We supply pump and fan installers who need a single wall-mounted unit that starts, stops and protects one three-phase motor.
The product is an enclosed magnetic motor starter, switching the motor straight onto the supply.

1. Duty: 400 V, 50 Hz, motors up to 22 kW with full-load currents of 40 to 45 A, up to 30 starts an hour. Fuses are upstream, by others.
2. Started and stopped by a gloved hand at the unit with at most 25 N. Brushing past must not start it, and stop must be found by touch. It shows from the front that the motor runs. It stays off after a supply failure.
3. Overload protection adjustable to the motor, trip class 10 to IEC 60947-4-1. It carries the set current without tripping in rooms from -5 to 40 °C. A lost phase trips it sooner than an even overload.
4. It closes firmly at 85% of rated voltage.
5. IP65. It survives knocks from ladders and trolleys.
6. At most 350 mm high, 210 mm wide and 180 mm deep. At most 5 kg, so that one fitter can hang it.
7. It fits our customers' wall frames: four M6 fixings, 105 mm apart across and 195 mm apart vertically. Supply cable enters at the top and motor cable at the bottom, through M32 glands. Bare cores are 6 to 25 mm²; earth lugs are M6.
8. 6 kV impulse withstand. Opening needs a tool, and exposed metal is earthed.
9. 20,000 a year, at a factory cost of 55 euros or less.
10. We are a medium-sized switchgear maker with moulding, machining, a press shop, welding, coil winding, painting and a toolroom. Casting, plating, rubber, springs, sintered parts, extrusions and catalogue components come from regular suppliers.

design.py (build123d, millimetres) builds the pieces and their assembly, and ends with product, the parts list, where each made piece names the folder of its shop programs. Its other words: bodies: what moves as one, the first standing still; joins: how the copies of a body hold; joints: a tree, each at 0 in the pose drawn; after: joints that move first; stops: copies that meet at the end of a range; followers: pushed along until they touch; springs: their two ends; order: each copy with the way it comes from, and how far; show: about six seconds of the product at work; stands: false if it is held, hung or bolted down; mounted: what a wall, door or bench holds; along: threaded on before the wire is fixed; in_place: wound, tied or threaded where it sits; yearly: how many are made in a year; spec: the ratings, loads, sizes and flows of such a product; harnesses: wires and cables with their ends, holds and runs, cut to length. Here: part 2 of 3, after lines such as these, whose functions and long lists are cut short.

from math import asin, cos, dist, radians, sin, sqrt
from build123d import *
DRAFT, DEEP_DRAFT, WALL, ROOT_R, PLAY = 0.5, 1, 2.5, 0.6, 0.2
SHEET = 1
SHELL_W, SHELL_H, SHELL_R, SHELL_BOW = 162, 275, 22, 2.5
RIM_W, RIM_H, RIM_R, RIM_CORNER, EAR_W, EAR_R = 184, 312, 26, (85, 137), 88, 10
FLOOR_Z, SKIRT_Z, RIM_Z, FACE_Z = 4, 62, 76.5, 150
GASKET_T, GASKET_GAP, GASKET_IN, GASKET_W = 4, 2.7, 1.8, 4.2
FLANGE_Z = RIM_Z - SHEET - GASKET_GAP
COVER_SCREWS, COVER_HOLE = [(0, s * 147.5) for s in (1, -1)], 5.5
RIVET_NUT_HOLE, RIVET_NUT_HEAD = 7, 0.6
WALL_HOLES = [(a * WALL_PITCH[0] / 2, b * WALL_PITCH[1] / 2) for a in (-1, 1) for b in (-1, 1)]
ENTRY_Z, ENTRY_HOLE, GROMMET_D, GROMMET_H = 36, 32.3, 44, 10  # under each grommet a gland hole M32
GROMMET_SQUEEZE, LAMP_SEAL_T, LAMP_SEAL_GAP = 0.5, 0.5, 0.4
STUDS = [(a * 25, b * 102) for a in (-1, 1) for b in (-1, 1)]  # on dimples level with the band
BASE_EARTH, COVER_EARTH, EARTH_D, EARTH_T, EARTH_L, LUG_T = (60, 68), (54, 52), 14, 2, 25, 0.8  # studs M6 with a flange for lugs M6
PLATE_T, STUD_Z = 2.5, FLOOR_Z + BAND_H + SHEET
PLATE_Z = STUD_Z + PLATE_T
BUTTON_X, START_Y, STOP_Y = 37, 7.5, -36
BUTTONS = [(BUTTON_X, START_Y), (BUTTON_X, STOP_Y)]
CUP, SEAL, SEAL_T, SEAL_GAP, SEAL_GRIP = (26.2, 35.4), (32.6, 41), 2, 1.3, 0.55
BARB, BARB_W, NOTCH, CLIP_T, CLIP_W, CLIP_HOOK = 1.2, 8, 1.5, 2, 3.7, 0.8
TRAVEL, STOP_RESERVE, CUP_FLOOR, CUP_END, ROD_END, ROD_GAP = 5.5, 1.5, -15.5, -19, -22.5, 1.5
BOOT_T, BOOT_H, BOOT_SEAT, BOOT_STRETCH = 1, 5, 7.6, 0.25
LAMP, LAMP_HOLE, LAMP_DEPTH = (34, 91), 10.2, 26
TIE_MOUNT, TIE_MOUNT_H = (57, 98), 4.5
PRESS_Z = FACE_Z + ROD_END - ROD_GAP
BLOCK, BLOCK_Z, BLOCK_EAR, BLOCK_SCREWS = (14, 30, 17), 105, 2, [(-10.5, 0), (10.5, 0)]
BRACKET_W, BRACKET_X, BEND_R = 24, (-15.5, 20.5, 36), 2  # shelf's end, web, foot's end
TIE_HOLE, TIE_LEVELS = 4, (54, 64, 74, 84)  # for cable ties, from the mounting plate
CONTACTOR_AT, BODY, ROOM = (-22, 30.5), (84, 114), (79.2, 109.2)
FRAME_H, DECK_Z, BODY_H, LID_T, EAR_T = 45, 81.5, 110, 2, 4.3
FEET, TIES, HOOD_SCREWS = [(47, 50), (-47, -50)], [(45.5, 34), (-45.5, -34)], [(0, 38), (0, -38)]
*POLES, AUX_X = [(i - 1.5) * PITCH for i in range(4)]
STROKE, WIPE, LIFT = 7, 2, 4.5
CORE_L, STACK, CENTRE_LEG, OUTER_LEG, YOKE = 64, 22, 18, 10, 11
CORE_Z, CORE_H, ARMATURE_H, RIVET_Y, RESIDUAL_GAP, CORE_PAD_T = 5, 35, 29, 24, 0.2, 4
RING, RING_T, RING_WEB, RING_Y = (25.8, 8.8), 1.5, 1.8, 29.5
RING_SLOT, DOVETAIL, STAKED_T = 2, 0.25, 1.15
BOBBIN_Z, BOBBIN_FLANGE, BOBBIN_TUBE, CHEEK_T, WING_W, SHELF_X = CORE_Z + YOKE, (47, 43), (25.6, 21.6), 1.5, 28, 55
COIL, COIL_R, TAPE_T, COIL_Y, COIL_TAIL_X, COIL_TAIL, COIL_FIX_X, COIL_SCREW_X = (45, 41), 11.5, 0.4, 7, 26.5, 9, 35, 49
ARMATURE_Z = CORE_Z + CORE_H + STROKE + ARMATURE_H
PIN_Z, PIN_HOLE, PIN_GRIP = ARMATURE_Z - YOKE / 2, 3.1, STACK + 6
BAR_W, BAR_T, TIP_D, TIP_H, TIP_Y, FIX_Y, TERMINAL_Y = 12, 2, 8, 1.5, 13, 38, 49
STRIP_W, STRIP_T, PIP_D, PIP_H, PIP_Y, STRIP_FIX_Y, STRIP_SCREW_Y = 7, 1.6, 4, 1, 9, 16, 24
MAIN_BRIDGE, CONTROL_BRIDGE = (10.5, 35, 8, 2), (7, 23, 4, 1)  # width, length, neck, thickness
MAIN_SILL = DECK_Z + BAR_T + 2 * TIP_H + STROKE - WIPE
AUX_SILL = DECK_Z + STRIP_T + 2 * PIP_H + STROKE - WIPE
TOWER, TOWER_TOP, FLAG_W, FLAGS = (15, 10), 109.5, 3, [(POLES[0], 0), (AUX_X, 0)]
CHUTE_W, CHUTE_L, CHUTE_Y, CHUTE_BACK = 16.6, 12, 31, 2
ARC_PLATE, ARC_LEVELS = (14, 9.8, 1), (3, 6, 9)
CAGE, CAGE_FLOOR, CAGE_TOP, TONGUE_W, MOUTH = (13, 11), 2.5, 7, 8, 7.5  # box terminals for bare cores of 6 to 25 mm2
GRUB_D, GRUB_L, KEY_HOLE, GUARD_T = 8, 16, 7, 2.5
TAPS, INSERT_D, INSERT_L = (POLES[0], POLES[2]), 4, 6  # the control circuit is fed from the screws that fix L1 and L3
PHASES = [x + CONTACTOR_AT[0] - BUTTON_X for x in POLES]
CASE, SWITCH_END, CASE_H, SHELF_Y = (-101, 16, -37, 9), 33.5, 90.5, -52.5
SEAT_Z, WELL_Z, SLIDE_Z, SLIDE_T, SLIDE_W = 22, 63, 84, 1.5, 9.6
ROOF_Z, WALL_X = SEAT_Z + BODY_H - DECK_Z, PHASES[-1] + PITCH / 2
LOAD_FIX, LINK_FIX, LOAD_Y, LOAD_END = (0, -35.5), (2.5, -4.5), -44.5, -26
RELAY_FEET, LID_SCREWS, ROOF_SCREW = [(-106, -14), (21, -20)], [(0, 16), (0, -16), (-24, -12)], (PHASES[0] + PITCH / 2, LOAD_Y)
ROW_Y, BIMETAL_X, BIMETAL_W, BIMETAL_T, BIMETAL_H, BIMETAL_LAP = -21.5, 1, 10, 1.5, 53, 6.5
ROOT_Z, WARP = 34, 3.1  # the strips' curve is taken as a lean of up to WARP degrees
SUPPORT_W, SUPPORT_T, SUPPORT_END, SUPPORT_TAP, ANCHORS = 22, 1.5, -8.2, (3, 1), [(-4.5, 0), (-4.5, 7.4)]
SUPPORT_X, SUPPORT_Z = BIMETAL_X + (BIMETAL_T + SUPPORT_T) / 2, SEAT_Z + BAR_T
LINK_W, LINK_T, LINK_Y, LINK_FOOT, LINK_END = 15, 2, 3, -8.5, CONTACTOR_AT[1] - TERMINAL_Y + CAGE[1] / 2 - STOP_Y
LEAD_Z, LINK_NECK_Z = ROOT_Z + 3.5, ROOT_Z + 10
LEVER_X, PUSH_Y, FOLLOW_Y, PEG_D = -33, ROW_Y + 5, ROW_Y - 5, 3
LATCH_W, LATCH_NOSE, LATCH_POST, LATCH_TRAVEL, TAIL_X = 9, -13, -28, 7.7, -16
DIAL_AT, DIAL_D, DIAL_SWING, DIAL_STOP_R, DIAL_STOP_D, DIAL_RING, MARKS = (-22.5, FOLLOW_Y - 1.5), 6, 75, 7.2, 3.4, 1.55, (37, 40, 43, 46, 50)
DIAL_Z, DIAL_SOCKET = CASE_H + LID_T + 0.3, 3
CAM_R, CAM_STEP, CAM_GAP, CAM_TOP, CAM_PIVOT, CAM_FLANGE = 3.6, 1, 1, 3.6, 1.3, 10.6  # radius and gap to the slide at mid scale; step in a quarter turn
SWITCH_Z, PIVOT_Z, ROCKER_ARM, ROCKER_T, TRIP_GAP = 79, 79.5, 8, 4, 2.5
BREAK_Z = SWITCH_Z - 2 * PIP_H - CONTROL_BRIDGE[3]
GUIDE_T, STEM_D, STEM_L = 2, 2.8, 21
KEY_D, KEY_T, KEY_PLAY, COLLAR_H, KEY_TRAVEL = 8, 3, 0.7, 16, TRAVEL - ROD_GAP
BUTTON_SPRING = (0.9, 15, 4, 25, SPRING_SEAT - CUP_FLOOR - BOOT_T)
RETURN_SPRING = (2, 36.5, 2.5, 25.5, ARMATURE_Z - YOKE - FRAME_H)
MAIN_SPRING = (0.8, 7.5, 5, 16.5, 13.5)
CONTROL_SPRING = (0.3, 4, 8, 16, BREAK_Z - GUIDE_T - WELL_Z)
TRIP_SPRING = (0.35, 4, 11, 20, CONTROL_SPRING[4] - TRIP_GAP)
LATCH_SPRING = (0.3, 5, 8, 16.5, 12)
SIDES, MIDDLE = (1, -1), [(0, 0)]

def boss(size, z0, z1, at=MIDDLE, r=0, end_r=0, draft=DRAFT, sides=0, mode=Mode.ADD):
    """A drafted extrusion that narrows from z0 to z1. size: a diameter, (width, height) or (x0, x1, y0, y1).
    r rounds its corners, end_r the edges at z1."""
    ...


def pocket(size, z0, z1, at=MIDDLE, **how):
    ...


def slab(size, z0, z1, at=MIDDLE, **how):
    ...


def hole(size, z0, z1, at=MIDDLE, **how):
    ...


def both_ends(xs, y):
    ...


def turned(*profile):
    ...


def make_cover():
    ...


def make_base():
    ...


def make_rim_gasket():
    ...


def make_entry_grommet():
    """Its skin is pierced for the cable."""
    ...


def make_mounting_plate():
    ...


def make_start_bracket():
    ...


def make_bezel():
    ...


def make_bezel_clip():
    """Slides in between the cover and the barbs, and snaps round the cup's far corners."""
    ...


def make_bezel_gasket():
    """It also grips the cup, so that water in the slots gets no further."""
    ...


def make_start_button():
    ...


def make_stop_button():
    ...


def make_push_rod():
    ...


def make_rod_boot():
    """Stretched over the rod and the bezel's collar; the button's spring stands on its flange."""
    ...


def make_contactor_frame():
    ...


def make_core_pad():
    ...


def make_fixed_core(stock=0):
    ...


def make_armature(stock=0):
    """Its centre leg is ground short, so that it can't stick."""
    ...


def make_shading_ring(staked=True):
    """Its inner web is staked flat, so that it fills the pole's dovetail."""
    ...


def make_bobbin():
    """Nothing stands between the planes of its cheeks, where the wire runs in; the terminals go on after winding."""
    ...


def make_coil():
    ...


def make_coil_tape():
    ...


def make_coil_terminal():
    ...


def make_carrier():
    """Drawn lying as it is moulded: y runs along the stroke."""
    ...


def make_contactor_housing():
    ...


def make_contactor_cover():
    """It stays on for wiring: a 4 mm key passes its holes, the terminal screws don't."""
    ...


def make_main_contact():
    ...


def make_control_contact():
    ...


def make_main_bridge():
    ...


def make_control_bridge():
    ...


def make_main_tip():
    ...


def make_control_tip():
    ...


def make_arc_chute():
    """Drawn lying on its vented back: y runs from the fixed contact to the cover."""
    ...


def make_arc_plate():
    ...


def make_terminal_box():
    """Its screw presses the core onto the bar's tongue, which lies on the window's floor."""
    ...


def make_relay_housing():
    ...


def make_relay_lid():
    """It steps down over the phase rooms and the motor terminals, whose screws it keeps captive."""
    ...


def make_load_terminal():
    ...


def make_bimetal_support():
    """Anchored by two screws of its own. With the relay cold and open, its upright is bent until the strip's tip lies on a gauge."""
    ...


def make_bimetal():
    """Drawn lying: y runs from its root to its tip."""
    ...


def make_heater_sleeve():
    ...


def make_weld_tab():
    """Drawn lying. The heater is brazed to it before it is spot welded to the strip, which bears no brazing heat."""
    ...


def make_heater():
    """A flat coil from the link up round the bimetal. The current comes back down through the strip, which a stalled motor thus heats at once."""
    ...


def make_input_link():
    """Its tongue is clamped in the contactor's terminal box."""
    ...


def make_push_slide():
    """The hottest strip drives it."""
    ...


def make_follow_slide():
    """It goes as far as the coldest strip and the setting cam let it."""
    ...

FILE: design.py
def make_differential_lever():
    with BuildPart() as p:
        slab((-2.4, 2.4, FOLLOW_Y - 2.4, 2.4), SLIDE_T + PLAY, SLIDE_T + PLAY + 2, r=2.3)
        slab(PEG_D, 0.1, CASE_H - SLIDE_Z - PLAY, [(0, y) for y in (0, PUSH_Y, FOLLOW_Y)])
    return p.part


def make_latch():
    half, window, height = LATCH_W / 2, LATCH_SPRING[1] / 2 + 0.3, CASE_H - SLIDE_Z - PLAY
    with BuildPart() as p:
        boss((LEVER_X - 4, LATCH_NOSE, -half, half), 0, height)
        pocket((LEVER_X - 5, LEVER_X + LATCH_TRAVEL + 3, -LATCH_W, LATCH_W), height, SLIDE_T)
        pocket((LATCH_POST - 2.05, LATCH_POST + LATCH_SPRING[4] + 0.05, -window, window), height, 0)
        hole((LEVER_X - PEG_D / 2, LATCH_POST, -2.7, 2.7), 0, SLIDE_T)
    return p.part


def make_rocker():
    """Drawn lying about its pivot. The long leg holds 97-98 open; the short one opens 95-96."""
    top, short = SLIDE_Z - PIVOT_Z, BREAK_Z + 3 - PIVOT_Z
    long, inner, outer = short - 0.5 - TRIP_GAP, ROCKER_ARM - 1.5, ROCKER_ARM + 1.5
    with BuildPart() as p:
        with BuildSketch():
            Polygon((TAIL_X, top), (TAIL_X, 1.5), (-outer, 1.5), (-outer, long), (-inner, long), (-inner, 0.5), (inner, 0.5),
                    (inner, short), (outer, short), (outer, 3), (-5, 3), (-6, top), align=None)
            with Locations((-ROCKER_ARM, long), (ROCKER_ARM, short)):
                Circle(1.5)
            Circle(2.2)
        extrude(amount=ROCKER_T / 2, both=True)
        Cylinder(PEG_D / 2, 15.4)
    return p.part


def make_bridge_guide():
    """Drawn lying. The bridge rests flat on its head; its stem runs through the spring and the housing's floor."""
    half = CONTROL_BRIDGE[2] / 2 + 0.1
    with BuildPart() as p:
        boss((-half, half, -GUIDE_T, 0), 0, TOWER[1] / 2)
        mirror(about=Plane.XY)
        with Locations((0, -(GUIDE_T + STEM_L) / 2)):
            Cylinder(STEM_D / 2, STEM_L, rotation=(90, 0, 0))
    return p.part


def make_stop_key():
    top = PRESS_Z - PLATE_Z - CASE_H
    with BuildPart() as p:
        slab((-ROCKER_ARM - 1.5, ROCKER_ARM + 2, -4.6, 4.6), -KEY_T, -KEY_PLAY)
        boss((3.4, 2.2), -KEY_T, BREAK_Z + CONTROL_BRIDGE[3] - CASE_H, both_ends([ROCKER_ARM], 3.4))  # fork astride the rocker
        boss(KEY_D, -KEY_PLAY, top)
        pocket(KEY_D - 3.4, -KEY_T, top - 2)
    return p.part


def make_setting_cam():
    """A snail that falls evenly over three quarters of a turn: the scale takes 150 degrees, the rest is for calibration.
    With the lid on and the strips at their tripping heat, it is turned by its slot until the relay trips."""
    high, top = CASE_H - SLIDE_Z - DIAL_RING, DIAL_Z + DIAL_SOCKET - SLIDE_Z
    with BuildPart() as p:
        with BuildSketch(Plane.XY.offset(CAM_TOP)):
            with BuildLine():
                arcs = [CenterArc(Vector(0, -CAM_STEP / sqrt(2)).rotate(Axis.Z, 90 * k), CAM_R - k * CAM_STEP, 90 * k - 45, 90) for k in (-1, 0, 1)]
                Line(arcs[-1] @ 1, arcs[0] @ 0)
            make_face()
        extrude(amount=CAM_TOP - SLIDE_T - PLAY, dir=(0, 0, -1))
        slab(PEG_D, -CAM_PIVOT, CAM_TOP)
        slab(CAM_FLANGE, CAM_TOP, high)
        boss(DIAL_D, high, top)
        pocket((1.2, 3.8), top, high)
    return p.part


def make_current_dial():
    """Bonded over the cam's spindle once that is calibrated, pointing at the test current's mark."""
    top = DIAL_SOCKET + 2.5
    with BuildPart() as p:
        boss(DIAL_D + 4, 0, top)
        slab((-1, 1, 0, DIAL_STOP_R + 0.7), 0, 2)  # pointer and stop
        pocket(DIAL_D, 0, DIAL_SOCKET)
        hole((1.2, 7), top, top - 1.4)
    return p.part


# ---- Springs and bought parts

def ring(outside, bore, height):
    with BuildPart() as p:
        slab(outside, 0, height)
        hole(bore, 0, height)
    return p.part


def make_spring(wire, outside, coils, free, fitted):
    return ring(outside, outside - 2 * wire, fitted)


def make_screw(d, length, head_d, head_h, tapping=False, crown=0.6):
    tip, taper = (0.1 * d, 0.8 * d) if tapping else (0.38 * d, 0.12 * d)
    with BuildPart() as p:
        add(turned((0, -length), (tip, -length), (d / 2, taper - length), (d / 2, 0), (head_d / 2, 0), (head_d / 2, head_h), (0, head_h)))
        fillet(p.edges().group_by(Axis.Z)[-1], (1 - crown) * head_d / 2)
        for plane in (Plane.XZ, Plane.YZ):  # cross recess
            with BuildSketch(plane):
                Polygon((-d / 2, head_h), (-d / 6, 0.4 * head_h), (d / 6, 0.4 * head_h), (d / 2, head_h), align=None)
            extrude(amount=d / 10, both=True, mode=Mode.SUBTRACT)
    return p.part


def make_set_screw():
    with BuildPart() as p:
        slab(GRUB_D, -GRUB_L, 0)
        chamfer(p.edges().group_by(Axis.Z)[0], 0.6)
        hole(GRUB_D / 2, -6, 0, sides=6)
    return p.part


def make_nut(d, flats, height, flange=0):
    with BuildPart() as p:
        slab(flats, 0, height, sides=6)
        if flange:
            slab(flange, 0, 1.1)
        hole(d, 0, height)
    return p.part


def make_weld_stud():
    return turned((0, 0), (3.75, 0), (3.75, 1), (2.7, 1), (2.7, 2), (3, 2), (3, 11.4), (2.4, 12), (0, 12))


def make_earth_stud():
    return turned((0, -EARTH_T), (EARTH_D / 2, -EARTH_T), (EARTH_D / 2, 0), (3, 0), (3, EARTH_L - 0.6), (2.4, EARTH_L), (0, EARTH_L))


def make_rivet_nut():  # without the bulge that setting raises behind the sheet
    return turned((2.5, -12), (3.5, -12), (3.5, 0), (4, 0), (4, RIVET_NUT_HEAD), (2.8, RIVET_NUT_HEAD), (2.8, -6.5), (2.5, -6.5))


def make_rivet(grip):
    with BuildPart() as p:
        with BuildSketch(Plane.XZ):
            with Locations((0, 0), (0, -grip)):
                Ellipse(2.6, 1.8)
            with Locations((0, -grip / 2)):
                Rectangle(6, grip, mode=Mode.SUBTRACT)
                Rectangle(3, grip)
            split(bisect_by=Plane.YZ)
        revolve(axis=Axis.Z)
    return p.part


def make_lamp_body():
    return turned((0, -LAMP_DEPTH), (5, -LAMP_DEPTH), (5, LAMP_SEAL_GAP), (6.7, LAMP_SEAL_GAP), (6.7, 1), (5.7, 1.6), (5.5, 3.5), (5, 4), (4, 4), (4, 1), (0, 1))


def make_lamp_lens():
    with BuildPart() as p:
        slab(8, 1, 5.5)
        fillet(p.edges().group_by(Axis.Z)[-1], 1.5)
    return p.part


def make_tie_mount():
    with BuildPart() as p:
        slab((19, 19), 0, 1.7, r=1.5)
        slab((7, 8), 0, TIE_MOUNT_H)
        hole((7, 4), 1.7, TIE_MOUNT_H - 1.2)
    return p.part


def make_start_block():
    with BuildPart() as p:
        slab(BLOCK[:2], 0, BLOCK[2], r=1)
        slab((28, 8), 0, BLOCK_EAR, r=2)
        hole(3.4, 0, BLOCK_EAR, BLOCK_SCREWS)
        hole(6, BLOCK[2], BLOCK[2] - 5, both_ends([0], 10))  # wells of its terminal screws
        hole(7.2, BLOCK[2], BLOCK[2] - 12)
    return p.part


def make_start_plunger():
    with BuildPart() as p:
        slab(7, BLOCK[2] + KEY_TRAVEL - 12, BLOCK[2] + KEY_TRAVEL)
    return p.part


# ---- Places

BOX = Pos(0, 0, RIM_H / 2) * Rot(90, 0, 0)
CONTACTOR = BOX * Pos(*CONTACTOR_AT, PLATE_Z)
RELAY = BOX * Pos(BUTTON_X, STOP_Y, PLATE_Z)
START, STOP = [BOX * Pos(x, y, FACE_Z) for x, y in BUTTONS]
START_BLOCK = BOX * Pos(BUTTON_X, START_Y, BLOCK_Z)
LAMP_AT = BOX * Pos(*LAMP, FACE_Z)
EARTH = BOX * Pos(*BASE_EARTH, FLOOR_Z + SHEET + EARTH_T)
FLIP, ALONG_X, UPRIGHT = Rot(0, 180, 0), Rot(0, 90, 0), Rot(90, 0, 0)
BOND = BOX * Pos(*COVER_EARTH, FACE_Z - SHEET - EARTH_T) * FLIP
ENDS = [Rot(0, 0, 0), Rot(0, 0, 180)]
MAINS = [CONTACTOR * Pos(x, 0, DECK_Z) * end for end in ENDS for x in POLES]  # L1, L2, L3, then the outputs
HOLDS = [CONTACTOR * Pos(AUX_X, 0, DECK_Z) * end for end in ENDS]  # 13, 14
COIL_ENDS = [CONTACTOR * Pos(0, s * COIL_Y, FRAME_H) for s in SIDES]  # A1, A2
SWITCHES = [RELAY * Pos(s * ROCKER_ARM, 0, SWITCH_Z) * end for s in SIDES for end in ENDS]  # 96, 95, 98, 97
CHUTES = [at * Pos(0, CHUTE_Y, BAR_T) for at in MAINS]
MAIN_BRIDGES = [CONTACTOR * Pos(x, 0, MAIN_SILL) for x in POLES]
CONTROL_BRIDGES = [CONTACTOR * Pos(AUX_X, 0, AUX_SILL), RELAY * Pos(ROCKER_ARM, 0, BREAK_Z + CONTROL_BRIDGE[3]) * FLIP,
                   RELAY * Pos(-ROCKER_ARM, 0, BREAK_Z + CONTROL_BRIDGE[3] - TRIP_GAP) * FLIP]
LOADS = [RELAY * Pos(x, 0, SEAT_Z) for x in PHASES]
SUPPORTS = [at * Pos(0, ROW_Y, BAR_T) for at in LOADS]
BIMETALS = [at * Pos(BIMETAL_X, 0, ROOT_Z - SUPPORT_Z) for at in SUPPORTS]
POWER = [at * Pos(0, TERMINAL_Y) for at in MAINS] + [at * Pos(0, LOAD_Y) for at in LOADS]
GRUBS = [at * Pos(0, 0, BAR_T + GRUB_L + under) for at, under in zip(POWER, (0, 0, 0, LINK_T, LINK_T, LINK_T, 0, 0, 0))]
ANCHOR_WASHERS = [at * Pos(x, y, -BAR_T - WALL) * FLIP for at in SUPPORTS for x, y in ANCHORS]
ANCHORED = [*[at * Pos(0, FIX_Y, BAR_T + under) for at, under in zip(MAINS, (LUG_T, 0, LUG_T, 0, 0, 0))], *[at * Pos(0, 0, 0.5) for at in ANCHOR_WASHERS]]
CONTROL = [*[at * Pos(COIL_SCREW_X, 0, STRIP_T) for at in COIL_ENDS], *[at * Pos(0, STRIP_SCREW_Y, STRIP_T) for at in HOLDS + SWITCHES]]
FIXINGS = [*[at * Pos(COIL_FIX_X, 0, -WALL) * FLIP for at in COIL_ENDS], *[at * Pos(0, STRIP_FIX_Y, STRIP_T) for at in HOLDS],
           *[at * Pos(*LOAD_FIX, BAR_T) for at in LOADS], *[at * Pos(*LINK_FIX, LINK_T) for at in LOADS],
           *[at * Pos(0, STRIP_FIX_Y, STRIP_T) for at in SWITCHES], *[RELAY * Pos(x, y, CASE_H + LID_T) for x, y in LID_SCREWS],
           RELAY * Pos(*ROOF_SCREW, ROOF_Z + LID_T), *[CONTACTOR * Pos(x, y, BODY_H + LID_T) for x, y in HOOD_SCREWS]]
CONTROL_WASHERS = [*[at * Pos(0, 0, LUG_T) for at in CONTROL[:6]], *CONTROL[6:], *[START_BLOCK * Pos(x, y, BLOCK_EAR) for x, y in BLOCK_SCREWS]]
MOUNTS = [CONTACTOR * Pos(x, y, EAR_T) for x, y in FEET] + [RELAY * Pos(x, y, EAR_T) for x, y in RELAY_FEET]
BUTTON_SPRINGS = [at * Pos(0, 0, CUP_FLOOR + BOOT_T) for at in (START, STOP)]
MAIN_SPRINGS = [at * Pos(0, 0, MAIN_BRIDGE[3]) for at in MAIN_BRIDGES]
CONTROL_SPRINGS = [CONTROL_BRIDGES[0] * Pos(0, 0, CONTROL_BRIDGE[3]), RELAY * Pos(ROCKER_ARM, 0, WELL_Z)]
RETURN_AT, TRIP_AT = CONTACTOR * Pos(0, 0, FRAME_H), RELAY * Pos(-ROCKER_ARM, 0, WELL_Z)
LATCH_AT = RELAY * Pos(LATCH_POST, 0, SLIDE_Z + 3) * ALONG_X

if __name__ == "__main__":
    def copies(piece, places):
        return [at * piece for at in places]

    assembly = Compound(children=[
        BOX * make_base(),  # Base-1
        BOX * make_cover(),  # Cover-1
        BOX * Pos(0, 0, FLANGE_Z + (GASKET_GAP - GASKET_T) / 2) * make_rim_gasket(),  # Rim gasket-1
        *copies(make_entry_grommet(), [BOX * Pos(0, s * SHELL_H / 2, ENTRY_Z) * Rot(-90 * s, 0, 0) for s in SIDES]),  # Entry grommet
        *copies(ring(14, 5.5, 1.5), [BOX * Pos(x, y, SHEET) for x, y in WALL_HOLES]),  # Wall seal
        *copies(make_rivet_nut(), [BOX * Pos(x, y, FLANGE_Z) for x, y in COVER_SCREWS]),  # Rivet nut
        *copies(ring(8, 5.2, GASKET_GAP - RIVET_NUT_HEAD), [BOX * Pos(x, y, FLANGE_Z + RIVET_NUT_HEAD) for x, y in COVER_SCREWS]),  # Stop spacer
        *copies(ring(10, 5.3, 1), [BOX * Pos(x, y, RIM_Z) for x, y in COVER_SCREWS]),  # Cover washer
        *copies(make_screw(5, 16, 9.5, 4.5, crown=0.8), [BOX * Pos(x, y, RIM_Z + 1) * Rot(0, 0, 35) for x, y in COVER_SCREWS]),  # Cover screw
        *copies(make_weld_stud(), [BOX * Pos(x, y, STUD_Z) for x, y in STUDS]),  # Weld stud
        *copies(make_earth_stud(), (EARTH, BOND)),  # Earth stud
        *copies(make_nut(6, 10, 6, 14.2), [*[BOX * Pos(x, y, PLATE_Z) for x, y in STUDS], *[at * Pos(0, 0, LUG_T) for at in (BOND, EARTH)],
                                           EARTH * Pos(0, 0, 6 + LUG_T)]),  # Flange nut
        BOX * Pos(0, 0, STUD_Z) * make_mounting_plate(),  # Mounting plate-1
        BOX * Pos(BUTTON_X, START_Y, PLATE_Z) * make_start_bracket(),  # Start bracket-1
        START_BLOCK * make_start_block(),  # Start block-1
        START_BLOCK * make_start_plunger(),  # Start plunger-1
        *copies(ring(9, 4.3, 0.8), MOUNTS),  # Foot washer
        *copies(ring(7.6, 4.1, 0.9), [at * Pos(0, 0, 0.8) for at in MOUNTS]),  # Foot lock washer
        *copies(make_screw(4, 10, 8, 3.1), [at * Pos(0, 0, 1.7) for at in MOUNTS]),  # Foot screw
        *copies(make_bezel(), (START, STOP)),  # Bezel
        *copies(make_bezel_gasket(), [at * Pos(0, 0, SEAL_GAP - SEAL_T) for at in (START, STOP)]),  # Bezel gasket
        *copies(make_bezel_clip(), [at * Pos(0, 0, -SHEET - CLIP_T) for at in (START, STOP)]),  # Bezel clip
        START * make_start_button(),  # Start button-1
        STOP * make_stop_button(),  # Stop button-1
        *copies(make_push_rod(), (START, STOP)),  # Push rod
        *copies(make_rod_boot(), [at * Pos(0, 0, CUP_FLOOR) for at in (START, STOP)]),  # Rod boot
        *copies(make_spring(*BUTTON_SPRING), BUTTON_SPRINGS),  # Button spring
        LAMP_AT * make_lamp_body(),  # Lamp-1
        LAMP_AT * make_lamp_lens(),  # Lamp lens-1
        LAMP_AT * ring(13, 10, LAMP_SEAL_T),  # Lamp seal-1
        LAMP_AT * Pos(0, 0, -SHEET - 2) * make_nut(10, 13, 2),  # Lamp nut-1
        BOX * Pos(*TIE_MOUNT, FACE_Z - SHEET) * FLIP * make_tie_mount(),  # Tie mount-1
        CONTACTOR * make_contactor_frame(),  # Contactor frame-1
        CONTACTOR * Pos(0, 0, (WALL + CORE_Z - CORE_PAD_T) / 2) * make_core_pad(),  # Core pad-1
        CONTACTOR * Pos(0, 0, CORE_Z) * make_fixed_core(),  # Fixed core-1
        *copies(make_shading_ring(), [CONTACTOR * end * Pos(0, RING_Y, CORE_Z + CORE_H - RING_SLOT) for end in ENDS]),  # Shading ring
        CONTACTOR * Pos(0, 0, ARMATURE_Z) * FLIP * make_armature(),  # Armature-1
        *copies(make_rivet(STACK), [CONTACTOR * Pos(STACK / 2, s * RIVET_Y, z) * ALONG_X for z in (CORE_Z + YOKE / 2, PIN_Z) for s in SIDES]),  # Core rivet
        CONTACTOR * Pos(PIN_GRIP / 2, 0, PIN_Z) * ALONG_X * make_rivet(PIN_GRIP),  # Armature pin-1
        CONTACTOR * make_bobbin(),  # Bobbin-1
        CONTACTOR * make_coil(),  # Coil-1
        CONTACTOR * make_coil_tape(),  # Coil tape-1
        *copies(make_coil_terminal(), COIL_ENDS),  # Coil terminal
        RETURN_AT * make_spring(*RETURN_SPRING),  # Return spring-1
        CONTACTOR * UPRIGHT * make_carrier(),  # Carrier-1
        CONTACTOR * make_contactor_housing(),  # Contactor housing-1
        CONTACTOR * Pos(0, 0, BODY_H) * make_contactor_cover(),  # Contactor cover-1
        *copies(make_main_contact(), MAINS),  # Main contact
        *copies(make_control_contact(), HOLDS + SWITCHES),  # Control contact
        *copies(make_main_bridge(), MAIN_BRIDGES),  # Main bridge
        *copies(make_control_bridge(), CONTROL_BRIDGES),  # Control bridge
        *copies(make_main_tip(), [at * Pos(0, TIP_Y, BAR_T) for at in MAINS]),  # Main tip
        *copies(make_main_tip(), [at * Pos(0, s * TIP_Y) * FLIP for at in MAIN_BRIDGES for s in SIDES]),  # Main tip
        *copies(make_control_tip(), [at * Pos(0, PIP_Y, STRIP_T) for at in HOLDS] + [at * Pos(0, PIP_Y) * FLIP for at in SWITCHES]),  # Control tip
        *copies(make_control_tip(), [at * Pos(0, s * PIP_Y) * FLIP for at in CONTROL_BRIDGES for s in SIDES]),  # Control tip
        *copies(make_spring(*MAIN_SPRING), MAIN_SPRINGS),  # Main spring
        *copies(make_spring(*CONTROL_SPRING), CONTROL_SPRINGS),  # Control spring
        *copies(make_arc_chute(), [at * UPRIGHT for at in CHUTES]),  # Arc chute
        *copies(make_arc_plate(), [at * Pos(0, -CHUTE_BACK, z - ARC_PLATE[2] / 2) * ENDS[1] for at in CHUTES for z in ARC_LEVELS]),  # Arc plate
        *copies(ring(INSERT_D, 3, -INSERT_L), [at * Pos(0, FIX_Y) for at in MAINS]),  # Contact insert
        *copies(make_terminal_box(), POWER),  # Terminal box
        *copies(make_set_screw(), GRUBS),  # Terminal screw
        *copies(ring(7, 3.2, 0.5), ANCHOR_WASHERS),  # Anchor washer
        *copies(make_screw(3, 8, 5.6, 2.4), [at * Pos(0, 0, 0.8) for at in ANCHORED]),  # Anchor screw
        *copies(ring(6.2, 3.1, 0.8), CONTROL_WASHERS + ANCHORED),  # Control lock washer
        *copies(make_screw(3, 6, 5.6, 2.4), [at * Pos(0, 0, 0.8) for at in CONTROL_WASHERS]),  # Control screw
        *copies(make_screw(2.9, 9.5, 5.5, 2.4, tapping=True), FIXINGS),  # Fixing screw
        *copies(make_screw(3.5, 16, 6.6, 2.9, tapping=True), [CONTACTOR * Pos(x, y, FRAME_H + 3) for x, y in TIES]),  # Housing screw
        RELAY * make_relay_housing(),  # Relay housing-1
        RELAY * Pos(0, 0, CASE_H) * make_relay_lid(),  # Relay lid-1
        *copies(make_load_terminal(), LOADS),  # Load terminal
        *copies(make_bimetal_support(), SUPPORTS),  # Bimetal support
        *copies(make_bimetal(), [at * Plane.YZ.offset(-BIMETAL_T / 2).location for at in BIMETALS]),  # Bimetal
        *copies(make_heater_sleeve(), BIMETALS),  # Heater sleeve
        *copies(make_weld_tab(), [at * Plane.YZ.offset(BIMETAL_T / 2).location for at in BIMETALS]),  # Weld tab
        *copies(make_heater(), [at * Pos(0, ROW_Y, LEAD_Z - SEAT_Z) for at in LOADS]),  # Heater
        *copies(make_input_link(), [RELAY * Pos(x, 0) for x in PHASES]),  # Input link
        RELAY * Pos(0, PUSH_Y, SLIDE_Z) * make_push_slide(),  # Push slide-1
        RELAY * Pos(0, FOLLOW_Y, SLIDE_Z) * make_follow_slide(),  # Follow slide-1
        RELAY * Pos(LEVER_X, 0, SLIDE_Z) * make_differential_lever(),  # Differential lever-1
        RELAY * Pos(0, 0, SLIDE_Z) * make_latch(),  # Latch-1
        LATCH_AT * make_spring(*LATCH_SPRING),  # Latch spring-1
        RELAY * Pos(0, 0, PIVOT_Z) * UPRIGHT * make_rocker(),  # Rocker-1
        TRIP_AT * make_spring(*TRIP_SPRING),  # Trip spring-1
        *copies(make_bridge_guide(), [at * Pos(0, 0, CONTROL_BRIDGE[3]) * FLIP * UPRIGHT for at in CONTROL_BRIDGES[1:]]),  # Bridge guide
        RELAY * Pos(0, 0, CASE_H) * make_stop_key(),  # Stop key-1
        RELAY * Pos(*DIAL_AT, SLIDE_Z) * make_setting_cam(),  # Setting cam-1
        RELAY * Pos(*DIAL_AT, DIAL_Z) * make_current_dial(),  # Current dial-1
        RELAY * Pos(*DIAL_AT, CASE_H - DIAL_RING / 2) * Torus(DIAL_D / 2 + 1, 1),  # Dial ring-1
    ])


# ---- Product

FRONT, BACK, UP, DOWN, RIGHT, LEFT = [0, -1, 0], [0, 1, 0], [0, 0, 1], [0, 0, -1], [1, 0, 0], [-1, 0, 0]
THREE = (1, 2, 3)
PAINT, NYLON, PBT, PPS = "#d9cac4 paint", "PA6-GF30 V0", "PBT-GF30 V0", "PPS-GF40"
LAMP_UNIT, BLOCK_UNIT = "panel indicator lamp 10 mm, LED, 400 V AC 0.5 W, green, sealed IP65", "push-button contact block 1 NO, 400 V 10 A, screw terminals"
MADE = {
    ("steel DC01", PAINT): ["Base", "Cover"],
    ("steel DC01", "zinc steel"): ["Mounting plate", "Start bracket", "Arc plate"],
    ("steel DC01", "nickel"): ["Bimetal support", "Weld tab"],
    ("aluminium 6061-T6", "tin"): ["Terminal box"],
    ("foam", "black rubber"): ["Rim gasket", "Bezel gasket"],  # closed-cell EPDM, drawn unsqueezed
    ("foam", "grey rubber"): ["Core pad"],  # closed-cell silicone, which bears the core's heat; drawn unsqueezed
    ("rubber EPDM", "black rubber"): ["Entry grommet"],
    ("silicone", "black rubber"): ["Rod boot"],
    ("PC V0", "#e9e7dc plastic"): ["Bezel", "Bezel clip", "Push rod"],
    ("PC V0", "#009c54 plastic"): ["Start button"],
    ("PC V0", "#bc1426 plastic"): ["Stop button"],
    (NYLON, "dark grey plastic"): ["Contactor frame", "Contactor housing", "Relay housing"],
    (NYLON, "light grey plastic"): ["Contactor cover", "Relay lid", "Arc chute"],
    (PBT, "blue plastic"): ["Carrier", "Current dial", "Rocker"],
    (PBT, "white plastic"): ["Differential lever", "Latch", "Setting cam", "Bridge guide"],
    (PPS, "brown plastic"): ["Bobbin", "Push slide", "Follow slide"],  # bears the soldering iron and the hot strips
    (PBT, "red plastic"): ["Stop key"],
    ("electrical steel M400-50A", "steel"): ["Fixed core", "Armature"],
    ("copper winding", "copper"): ["Coil"],
    ("insulation winding", "yellow plastic"): ["Coil tape"],
    ("copper ETP", "copper"): ["Shading ring"],
    ("copper ETP", "silver"): ["Main contact", "Main bridge", "Load terminal", "Input link"],
    ("brass C260", "brass"): ["Coil terminal", "Control contact", "Control bridge", "Heater"],
    ("silver contact AgSnO2", "silver"): ["Main tip"],
    ("silver contact AgNi", "silver"): ["Control tip"],
    ("bimetal strip steel", "steel"): ["Bimetal"],  # thermostat metal TB1511: 0.11 ohm mm2/m, specific deflection 15e-6/K
    ("spring steel", "steel"): ["Return spring", "Main spring", "Control spring", "Trip spring", "Latch spring"],
    ("stainless steel 304", "stainless steel"): ["Button spring"],
}
FORMED = {"Shading ring": {"set": True},
          "Terminal box": {"threads": [{"male": False, "d": GRUB_D, "pitch": 1.25, "from": [0, 0, BAR_T + MOUTH], "to": [0, 0, BAR_T + MOUTH + CAGE_TOP]}]}}


def spot(place, x=0, y=0, z=0):
    return [round(v, 3) for v in (place * Pos(x, y, z)).position]


def named(name, first, last):
    return [f"{name}-{i}" for i in range(first, last + 1)]


def unit(name, material, finish, grams, thread=None):
    threads = [{"male": thread[0], "d": thread[1], "pitch": thread[2], "from": [0, 0, thread[3]], "to": [0, 0, thread[4]]}] if thread else []
    return {"bought": name, "material": material, "finish": finish, "grams": grams, "threads": threads}


def joint(name, kind, on, moves, at, axis, low, high, **more):
    return {"name": name, "type": kind, "on": on, "moves": moves, "at": at, "axis": axis, "range": [low, high], **more}


def sprung(copy, place, spring, first, second):
    return {"copy": copy, "from": [first, spot(place)], "to": [second, spot(place, z=spring[4])]}


def put(*names, way=FRONT, travel=130):
    return {"put": list(names), "from": way, "travel": travel}


def control_screws(first, last):
    return [put(*named(name, first, last)) for name in ("Control lock washer", "Control screw")]


def anchor_screws(first, last, way):
    return [put(*named("Control lock washer", first + 10, last + 10), way=way), put(*named("Anchor screw", first, last), way=way)]


def group(name, first, *steps):
    return {"group": name, "steps": [{"put": [first]}, *steps]}


def wall(*points):
    return [spot(BOX, *point) for point in points]


def lug(copy, kind, place, out, row=FRONT):
    return {"on": copy, "by": kind, "at": spot(place), "out": out, "row": row}


def bracket_tie(i):
    """A cable tie through the start bracket's holes i and i + 1."""
    z = PLATE_Z + (TIE_LEVELS[i] + TIE_LEVELS[i + 1]) / 2
    return {"tie": "Start bracket-1", "at": spot(BOX, BUTTON_X + BRACKET_X[1] + PLATE_T / 2 + 2, START_Y, z), "along": UP}


def lamp_plug(out, mate, **more):
    return {"by": "Mini-Fit 2", "at": spot(BOX, 69, 22, 116), "out": out, "row": FRONT, "mates": mate, **more}


def coil_lead(name, net, i, x, length):
    y = SIDES[i - 1] * COIL_Y
    return {"name": name, "after": "Fixing screw-1",
            "ends": {"coil": {"on": "Coil-1", "by": "lead", "at": spot(CONTACTOR, x, y, BOBBIN_Z + CHEEK_T), "out": BACK},
                     "tail": {"on": f"Coil terminal-{i}", "by": "solder", "at": spot(CONTACTOR, COIL_TAIL_X, y, FRAME_H - COIL_TAIL), "out": BACK}},
            "runs": [["coil", length, spot(CONTACTOR, 24, y, 8), spot(CONTACTOR, 30, y, 16), "tail"]],
            "wires": [[net, "coil.1", "tail.1", "AWG26 white PTFE 600 V", 0.1]]}


def block_terminal(s):
    return {"on": "Start block-1", "by": "ferrule", "at": spot(START_BLOCK, 0, s * BLOCK[1] / 2, BLOCK[2] / 2), "out": [0, 0, s]}


def moving_tips(kind, i):
    return named(f"{kind} tip", 5 + 2 * i, 6 + 2 * i)


def press(button, depth):
    return {"move": {button: depth}, "seconds": 0.4}


def switched(on):
    return [{"move": {"magnet": STROKE if on else 0}, "seconds": 0.15}, {"light": on, "seconds": 0.3}]


def warmed(lean):
    return {"move": {f"heat {i}": lean for i in THREE}, "seconds": 0.9}


SLIDE_TRAVEL, WIRE, LEAD = 2.9, "1 mm2 red 600 V", "0.5 mm2 black 600 V flex"
product = {
    "name": "Enclosed magnetic motor starter",
    "yearly": 20000,
    "pieces": {
        **{n: {"folder": n.lower().replace(" ", "_"), "material": m, "finish": f, **FORMED.get(n, {})} for (m, f), names in MADE.items() for n in names},
        "Rivet nut": unit("blind rivet nut M5, reduced head, sheet 0.5-3, steel", "zinc steel", "zinc steel", 1.7, (False, 5, 0.8, -6.5, -12)),
        "Stop spacer": unit("nylon spacer 5.2 x 8 x 2, with 0.1 of adhesive film", "PA6", "white plastic", 0.1),
        "Cover washer": {"bought": "ISO7089 M5"},
        "Cover screw": unit("cheese head screw M5 x 16, cross recess, zinc plated", "zinc steel", "zinc steel", 4.3, (True, 5, 0.8, 0, -16)),
        "Weld stud": unit("weld stud M6 x 12, ISO 13918 PT, steel 4.8, copper plated", "mild steel S235", "copper plated steel", 2.4, (True, 6, 1, 2, 12)),
        "Earth stud": unit("earthing stud M6 x 25 with flange 14 x 2, to weld on, copper plated", "mild steel S235", "copper plated steel", 7.5, (True, 6, 1, 0, EARTH_L)),
        "Flange nut": unit("serrated flange nut M6, class 8, zinc plated, DIN 6923", "steel, class 8", "zinc steel", 3.6, (False, 6, 1, 0, 6)),
        "Start block": unit(BLOCK_UNIT, "pa66", "grey plastic", 14),
        "Start plunger": unit(BLOCK_UNIT, "pa66", "green plastic", 1),
        "Lamp": unit(LAMP_UNIT, "brass, nickel-plated", "chrome", 9.7, (True, 10, 0.75, 0, -24)),
        "Lamp lens": unit(LAMP_UNIT, "pc", "#bcd8c8 plastic", 0.2),
        "Lamp nut": unit("panel nut M10 x 0.75", "brass, nickel-plated", "nickel", 1.2, (False, 10, 0.75, 0, 2)),
        "Heater sleeve": unit("glass-fibre insulating sleeving 7 x 0.3, 450 C", "glass fibre", "white fabric", 0.2),
        "Tie mount": unit("self-adhesive cable tie mount 19 x 19", "pa66", "white plastic", 0.8),
        "Foot lock washer": unit("spring lock washer M4, DIN 127 B, 4.1 x 7.6 x 0.9", "spring steel", "zinc steel", 0.2),
        "Control lock washer": unit("spring lock washer M3, DIN 127 B, 3.1 x 6.2 x 0.8", "spring steel", "zinc steel", 0.1),
        "Lamp seal": unit("flat rubber washer 10 x 13 x 0.5", "rubber EPDM", "black rubber", 0.03),
        "Wall seal": unit("self-adhesive rubber washer 5.5 x 14 x 1.5", "rubber EPDM", "black rubber", 0.2),  # squeezed by the installer's M6 screws
        "Foot washer": {"bought": "ISO7089 M4"},
        "Foot screw": {"bought": "ISO7045 M4x10"},
        "Core rivet": {"bought": "RIVET 3x22"},  # rivets are named by their grip
        "Armature pin": {"bought": "RIVET 3x28"},
        "Contact insert": {"bought": "INSERT M3x6"},
        "Anchor washer": {"bought": "ISO7089 M3"},
        "Anchor screw": {"bought": "ISO7045 M3x8"},
        "Terminal screw": {"bought": "ISO4026 M8x16"},
        "Control screw": {"bought": "ISO7045 M3x6"},
        "Fixing screw": {"bought": "TAPPING 2.9x9.5"},
        "Housing screw": {"bought": "TAPPING 3.5x16"},
        "Dial ring": {"bought": "ORING 6x2"},
    },
    "bodies": {
        "box": ["Base-1"],
        "start button": ["Start button-1", "Push rod-1"], "stop button": ["Stop button-1", "Push rod-2"], "plunger": ["Start plunger-1"],
        "carrier": ["Carrier-1", "Armature-1", "Armature pin-1", *named("Core rivet", 3, 4), *named("Main spring", 1, 3), "Control spring-1"],
        **{f"main bridge {i}": [f"Main bridge-{i}", *moving_tips("Main", i)] for i in THREE},
        **{f"control bridge {i}": [f"Control bridge-{i}", *moving_tips("Control", i), *guide] for i, guide in zip(THREE, ([], ["Bridge guide-1"], ["Bridge guide-2"]))},
        **{f"bimetal {i}": [f"Bimetal-{i}", f"Heater sleeve-{i}"] for i in THREE},  # the heater's upper turns flex with the strip
        "push slide": ["Push slide-1"], "follow slide": ["Follow slide-1"], "lever": ["Differential lever-1"], "latch": ["Latch-1"],
        "rocker": ["Rocker-1"], "key": ["Stop key-1"], "dial": ["Setting cam-1", "Current dial-1"],
    },
    "joins": [
        *[[stud, "Base-1", "weld"] for stud in (*named("Weld stud", 1, 4), "Earth stud-1")], ["Earth stud-2", "Cover-1", "weld"],  # stud welds
        *[[nut, "Base-1", "crimp"] for nut in named("Rivet nut", 1, 2)],
        ["Start bracket-1", "Mounting plate-1", "weld"],  # spot welds
        *[[copy, "Cover-1", "glue"] for copy in ("Rim gasket-1", "Tie mount-1", *named("Stop spacer", 1, 2))], *[[seal, "Base-1", "glue"] for seal in named("Wall seal", 1, 4)],
        ["Lamp lens-1", "Lamp-1", "glue"],  # one sealed unit as it is bought
        *[[f"Entry grommet-{i}", "Base-1", "snap"] for i in (1, 2)], *[[f"Bezel-{i}", f"Bezel clip-{i}", "snap"] for i in (1, 2)],
        ["Push rod-1", "Start button-1", "glue"], ["Push rod-2", "Stop button-1", "glue"],  # solvent cement
        *[[f"Shading ring-{i}", "Fixed core-1", "stake"] for i in (1, 2)],
        *[[insert, "Contactor housing-1", "press"] for insert in named("Contact insert", 1, 6)],  # set hot
        ["Coil-1", "Bobbin-1", "glue"], ["Coil tape-1", "Coil-1", "glue"],  # wound on and varnished
        ["Current dial-1", "Setting cam-1", "glue"],
        # these seams are resistance brazed with silver, one at a time
        *[[f"{kind} tip-{i}", f"{kind} contact-{i}", "solder"] for kind in ("Main", "Control") for i in range(1, 7)],
        *[[tip, f"{kind} bridge-{i}", "solder"] for kind in ("Main", "Control") for i in THREE for tip in moving_tips(kind, i)],
        *[[f"{a}-{i}", f"{b}-{i}", "solder"] for i in THREE for a, b in (("Heater", "Input link"), ("Heater", "Weld tab"), ("Bimetal support", "Load terminal"))],
        *[[f"Bimetal-{i}", f"{end}-{i}", "weld"] for i in THREE for end in ("Bimetal support", "Weld tab")],  # spot welds, after all brazing
    ],

    "joints": [
        joint("start", "slide", "box", "start button", spot(START), BACK, 0, TRAVEL),
        joint("stop", "slide", "box", "stop button", spot(STOP), BACK, 0, TRAVEL),
        joint("start contact", "slide", "box", "plunger", spot(START_BLOCK, z=BLOCK[2]), BACK, 0, KEY_TRAVEL),
        joint("magnet", "slide", "box", "carrier", spot(CONTACTOR, z=DECK_Z), BACK, 0, STROKE),  # pulled by the coil
        *[joint(f"wipe {i}", "slide", "carrier", f"main bridge {i}", spot(at), FRONT, 0, LIFT) for i, at in zip(THREE, MAIN_BRIDGES)],
        joint("hold wipe", "slide", "carrier", "control bridge 1", spot(CONTROL_BRIDGES[0]), FRONT, 0, LIFT),
        *[joint(f"heat {i}", "hinge", "box", f"bimetal {i}", spot(at), DOWN, 0, WARP, flexes=f"Bimetal-{i}", holds_by="load")
          for i, at in zip(THREE, BIMETALS)],
        joint("setting", "hinge", "box", "dial", spot(RELAY, *DIAL_AT, CASE_H), FRONT, -DIAL_SWING, DIAL_SWING, holds_by=["Dial ring-1", "Setting cam-1"]),
        joint("push", "slide", "box", "push slide", spot(RELAY, LEVER_X, PUSH_Y, SLIDE_Z), LEFT, 0, SLIDE_TRAVEL),
        joint("follow", "slide", "box", "follow slide", spot(RELAY, LEVER_X, FOLLOW_Y, SLIDE_Z), LEFT, 0, SLIDE_TRAVEL),
        joint("differential", "hinge", "push slide", "lever", spot(RELAY, LEVER_X, PUSH_Y, SLIDE_Z), FRONT, 0, 17),
        joint("unlatch", "slide", "box", "latch", spot(LATCH_AT), LEFT, 0, LATCH_TRAVEL),
        joint("key", "slide", "box", "key", spot(RELAY, z=CASE_H), BACK, 0, KEY_TRAVEL),
        joint("trip", "hinge", "box", "rocker", spot(RELAY, z=PIVOT_Z), UP, -6, 17),
        joint("break", "slide", "box", "control bridge 2", spot(CONTROL_BRIDGES[1]), BACK, 0, KEY_TRAVEL),
        joint("signal", "slide", "box", "control bridge 3", spot(CONTROL_BRIDGES[2]), FRONT, -1, TRIP_GAP),
    ],
    "stops": [
        {"joint": "start", "at": 0, "between": ["Push rod-1", "Bezel-1"]}, {"joint": "start", "at": TRAVEL, "between": ["Start button-1", "Bezel-1"]},
        {"joint": "stop", "at": 0, "between": ["Push rod-2", "Bezel-2"]}, {"joint": "stop", "at": TRAVEL, "between": ["Push rod-2", "Stop key-1"]},  # the key has bottomed
        {"joint": "key", "at": KEY_TRAVEL, "between": ["Stop key-1", "Relay housing-1"]},
        {"joint": "magnet", "at": 0, "between": ["Carrier-1", "Contactor housing-1"]}, {"joint": "magnet", "at": STROKE, "between": ["Armature-1", "Fixed core-1"]},
        *[{"joint": "setting", "at": s * DIAL_SWING, "between": ["Current dial-1", "Relay lid-1"]} for s in SIDES],
    ],
    "followers": [
        {"joint": "start contact", "between": ["Start plunger-1", "Push rod-1"], "toward": -1},
        *[{"joint": f"wipe {i}", "between": [moving_tips("Main", i)[0], f"Main tip-{i}"], "toward": -1} for i in THREE],
        {"joint": "hold wipe", "between": ["Control tip-7", "Control tip-1"], "toward": -1},
        {"joint": "push", "between": ["Push slide-1", *named("Bimetal", 1, 3)], "toward": -1},
        {"joint": "follow", "between": ["Follow slide-1", *named("Bimetal", 1, 3), "Setting cam-1"], "toward": 1},
        {"joint": "differential", "between": ["Differential lever-1", "Follow slide-1"], "toward": -1},
        {"joint": "unlatch", "between": ["Latch-1", "Differential lever-1"], "toward": -1},
        {"joint": "key", "between": ["Stop key-1", "Push rod-2"], "toward": -1},
        {"joint": "trip", "between": ["Rocker-1", "Latch-1", "Stop key-1"], "toward": 1},
        {"joint": "break", "between": ["Control bridge-2", "Stop key-1", "Rocker-1"], "toward": -1},
        {"joint": "signal", "between": ["Control bridge-3", "Rocker-1"], "toward": 1},
    ],
    "springs": [
        sprung("Button spring-1", BUTTON_SPRINGS[0], BUTTON_SPRING, "box", "start button"),
        sprung("Button spring-2", BUTTON_SPRINGS[1], BUTTON_SPRING, "box", "stop button"),
        sprung("Return spring-1", RETURN_AT, RETURN_SPRING, "box", "carrier"),
        *[sprung(f"Main spring-{i}", at, MAIN_SPRING, f"main bridge {i}", "carrier") for i, at in zip(THREE, MAIN_SPRINGS)],
        sprung("Control spring-1", CONTROL_SPRINGS[0], CONTROL_SPRING, "control bridge 1", "carrier"),
        sprung("Control spring-2", CONTROL_SPRINGS[1], CONTROL_SPRING, "box", "control bridge 2"),
        sprung("Trip spring-1", TRIP_AT, TRIP_SPRING, "box", "control bridge 3"),
        sprung("Latch spring-1", LATCH_AT, LATCH_SPRING, "box", "latch"),
    ],
    "harnesses": [  # L1 - coil - start, with 13-14 across it - 96-95 - L3
        coil_lead("Coil start", "L1", 1, 15, 42), coil_lead("Coil finish", "A2", 2, 21, 38),
        {"name": "Coil circuit", "after": "Flange nut-1",
         "ends": {"L1": lug("Main contact-1", "fork M3", MAINS[0] * Pos(0, FIX_Y, BAR_T), LEFT), "A1": lug("Coil terminal-1", "fork M3", CONTROL[0], RIGHT),
                  "A2": lug("Coil terminal-2", "fork M3", CONTROL[1], RIGHT), "k13": lug("Control contact-1", "fork M3", CONTROL[2], RIGHT), "s3": block_terminal(-1),
                  "socket": lamp_plug(DOWN, "Lamp lead.plug")},  # the live half has the shrouded contacts
         "holds": {"fork": {"at": spot(BOX, 60, 24, 66), "along": UP}, "tie": bracket_tie(2), "lamp tie": bracket_tie(0)},
         "runs": [["L1", 230, *wall((-72, 67, 105), (-66, 63, 126), (-20, 61, 127), (25, 60, 126), (46, 48, 105), (50, 42, 70)), "A1"],
                  ["s3", 75, *wall((48, -22, 113), (62, -20, 100)), "tie", 80, *wall((52, 42, 93)), "k13"],
                  ["k13", 80, *wall((38, 50, 88), (50, 30, 72)), "A2"],
                  ["socket", 85, *wall((72, -10, 105), (68, -14, 76)), "lamp tie", 17, "fork"],
                  ["fork", 30, "A1"], ["fork", 25, "A2"]],
         "wires": [["L1", "L1.1", "A1.1", WIRE, 0.1], ["A2", "A2.1", "k13.1", WIRE, 0.1], ["A2", "k13.1", "s3.1", WIRE, 0.1],
                   ["L1", "A1.1", "socket.1", LEAD, 0.01], ["A2", "A2.1", "socket.2", LEAD, 0.01]]},
        {"name": "Lamp lead", "after": "Lamp nut-1",  # its contacts are clicked into the plug once they are through the cover and the nut
         "ends": {"lamp": {"on": "Lamp-1", "by": "lead", "at": spot(LAMP_AT, z=-LAMP_DEPTH), "out": BACK, "row": RIGHT, "pitch": 4},
                  "plug": lamp_plug(UP, "Coil circuit.socket", fitted_in_place=True)},
         "holds": {"tie": {"tie": "Tie mount-1", "at": spot(BOX, *TIE_MOUNT, FACE_Z - SHEET - TIE_MOUNT_H - 2.5), "along": UP}},
         "runs": [{"via": ["lamp", 95, *wall((36, 80, 105), (50, 70, 125)), "tie", 190, *wall((58, 124, 125), (58, 122, 90), (64, 92, 70), (70, 58, 105)), "plug"], "cover": "sleeve"}],
         "wires": [["L1", "plug.1", "lamp.1", LEAD, 0.01], ["A2", "plug.2", "lamp.2", LEAD, 0.01]]},
        {"name": "Holding circuit", "after": "Flange nut-1",
         "ends": {"k14": lug("Control contact-2", "fork M3", CONTROL[3], RIGHT), "f96": lug("Control contact-3", "fork M3", CONTROL[4], UP), "s4": block_terminal(1)},
         "runs": [["k14", 33, "f96"], ["f96", 70, *wall((42, 30, 93), (39, 40, 103)), "s4"]],
         "wires": [["96", "k14.1", "f96.1", WIRE, 0.1], ["96", "s4.1", "f96.1", WIRE, 0.1]]},
        {"name": "Return", "after": "Terminal screw-4",
         "ends": {"f95": lug("Control contact-4", "fork M3", CONTROL[5], DOWN), "L3": lug("Main contact-3", "fork M3", MAINS[2] * Pos(0, FIX_Y, BAR_T), RIGHT)},
         "holds": {"tie": bracket_tie(1)},
         "runs": [["f95", 120, *wall((54, -86, 88), (63, -65, 82)), "tie", 110, *wall((56, 38, 80), (38, 64, 90), (22, 68.5, 94)), "L3"]],
         "wires": [["L3", "f95.1", "L3.1", WIRE, 0.1]]},
        {"name": "Cover earth", "after": "Flange nut-1",  # the cover's nut comes off again for its ring
         "ends": {"base": lug("Earth stud-1", "ring M6", EARTH, DOWN), "cover": lug("Earth stud-2", "ring M6", BOND, DOWN, BACK)},
         "runs": [["base", 400, *wall((69, 30, 20), (71, -35, 26), (64, -108, 48), (60, -112, 105), (68, -55, 134), (66, 15, 140)), "cover"]],
         "wires": [["PE", "base.1", "cover.1", "2.5 mm2 green-yellow flex"]]},
    ],
    "order": [
        {"put": ["Base-1"]}, put(*named("Weld stud", 1, 4), "Earth stud-1"), put(*named("Rivet nut", 1, 2)),
        put("Entry grommet-1", way=UP), put("Entry grommet-2", way=DOWN), put(*named("Wall seal", 1, 4)),
        # brazed and riveted sets
        *[group(f"fixed {i}", f"Main contact-{i}", put(f"Main tip-{i}"), put(f"Terminal box-{i}", way=UP if i < 4 else DOWN)) for i in range(1, 7)],
        *[group(f"holding {i}", f"Control contact-{i}", put(f"Control tip-{i}")) for i in (1, 2)],
        *[group(f"switch {i}", f"Control contact-{i + 2}", put(f"Control tip-{i + 2}", way=BACK)) for i in range(1, 5)],
        *[group(f"main {i}", f"Main bridge-{i}", put(*moving_tips("Main", i), way=BACK)) for i in THREE],
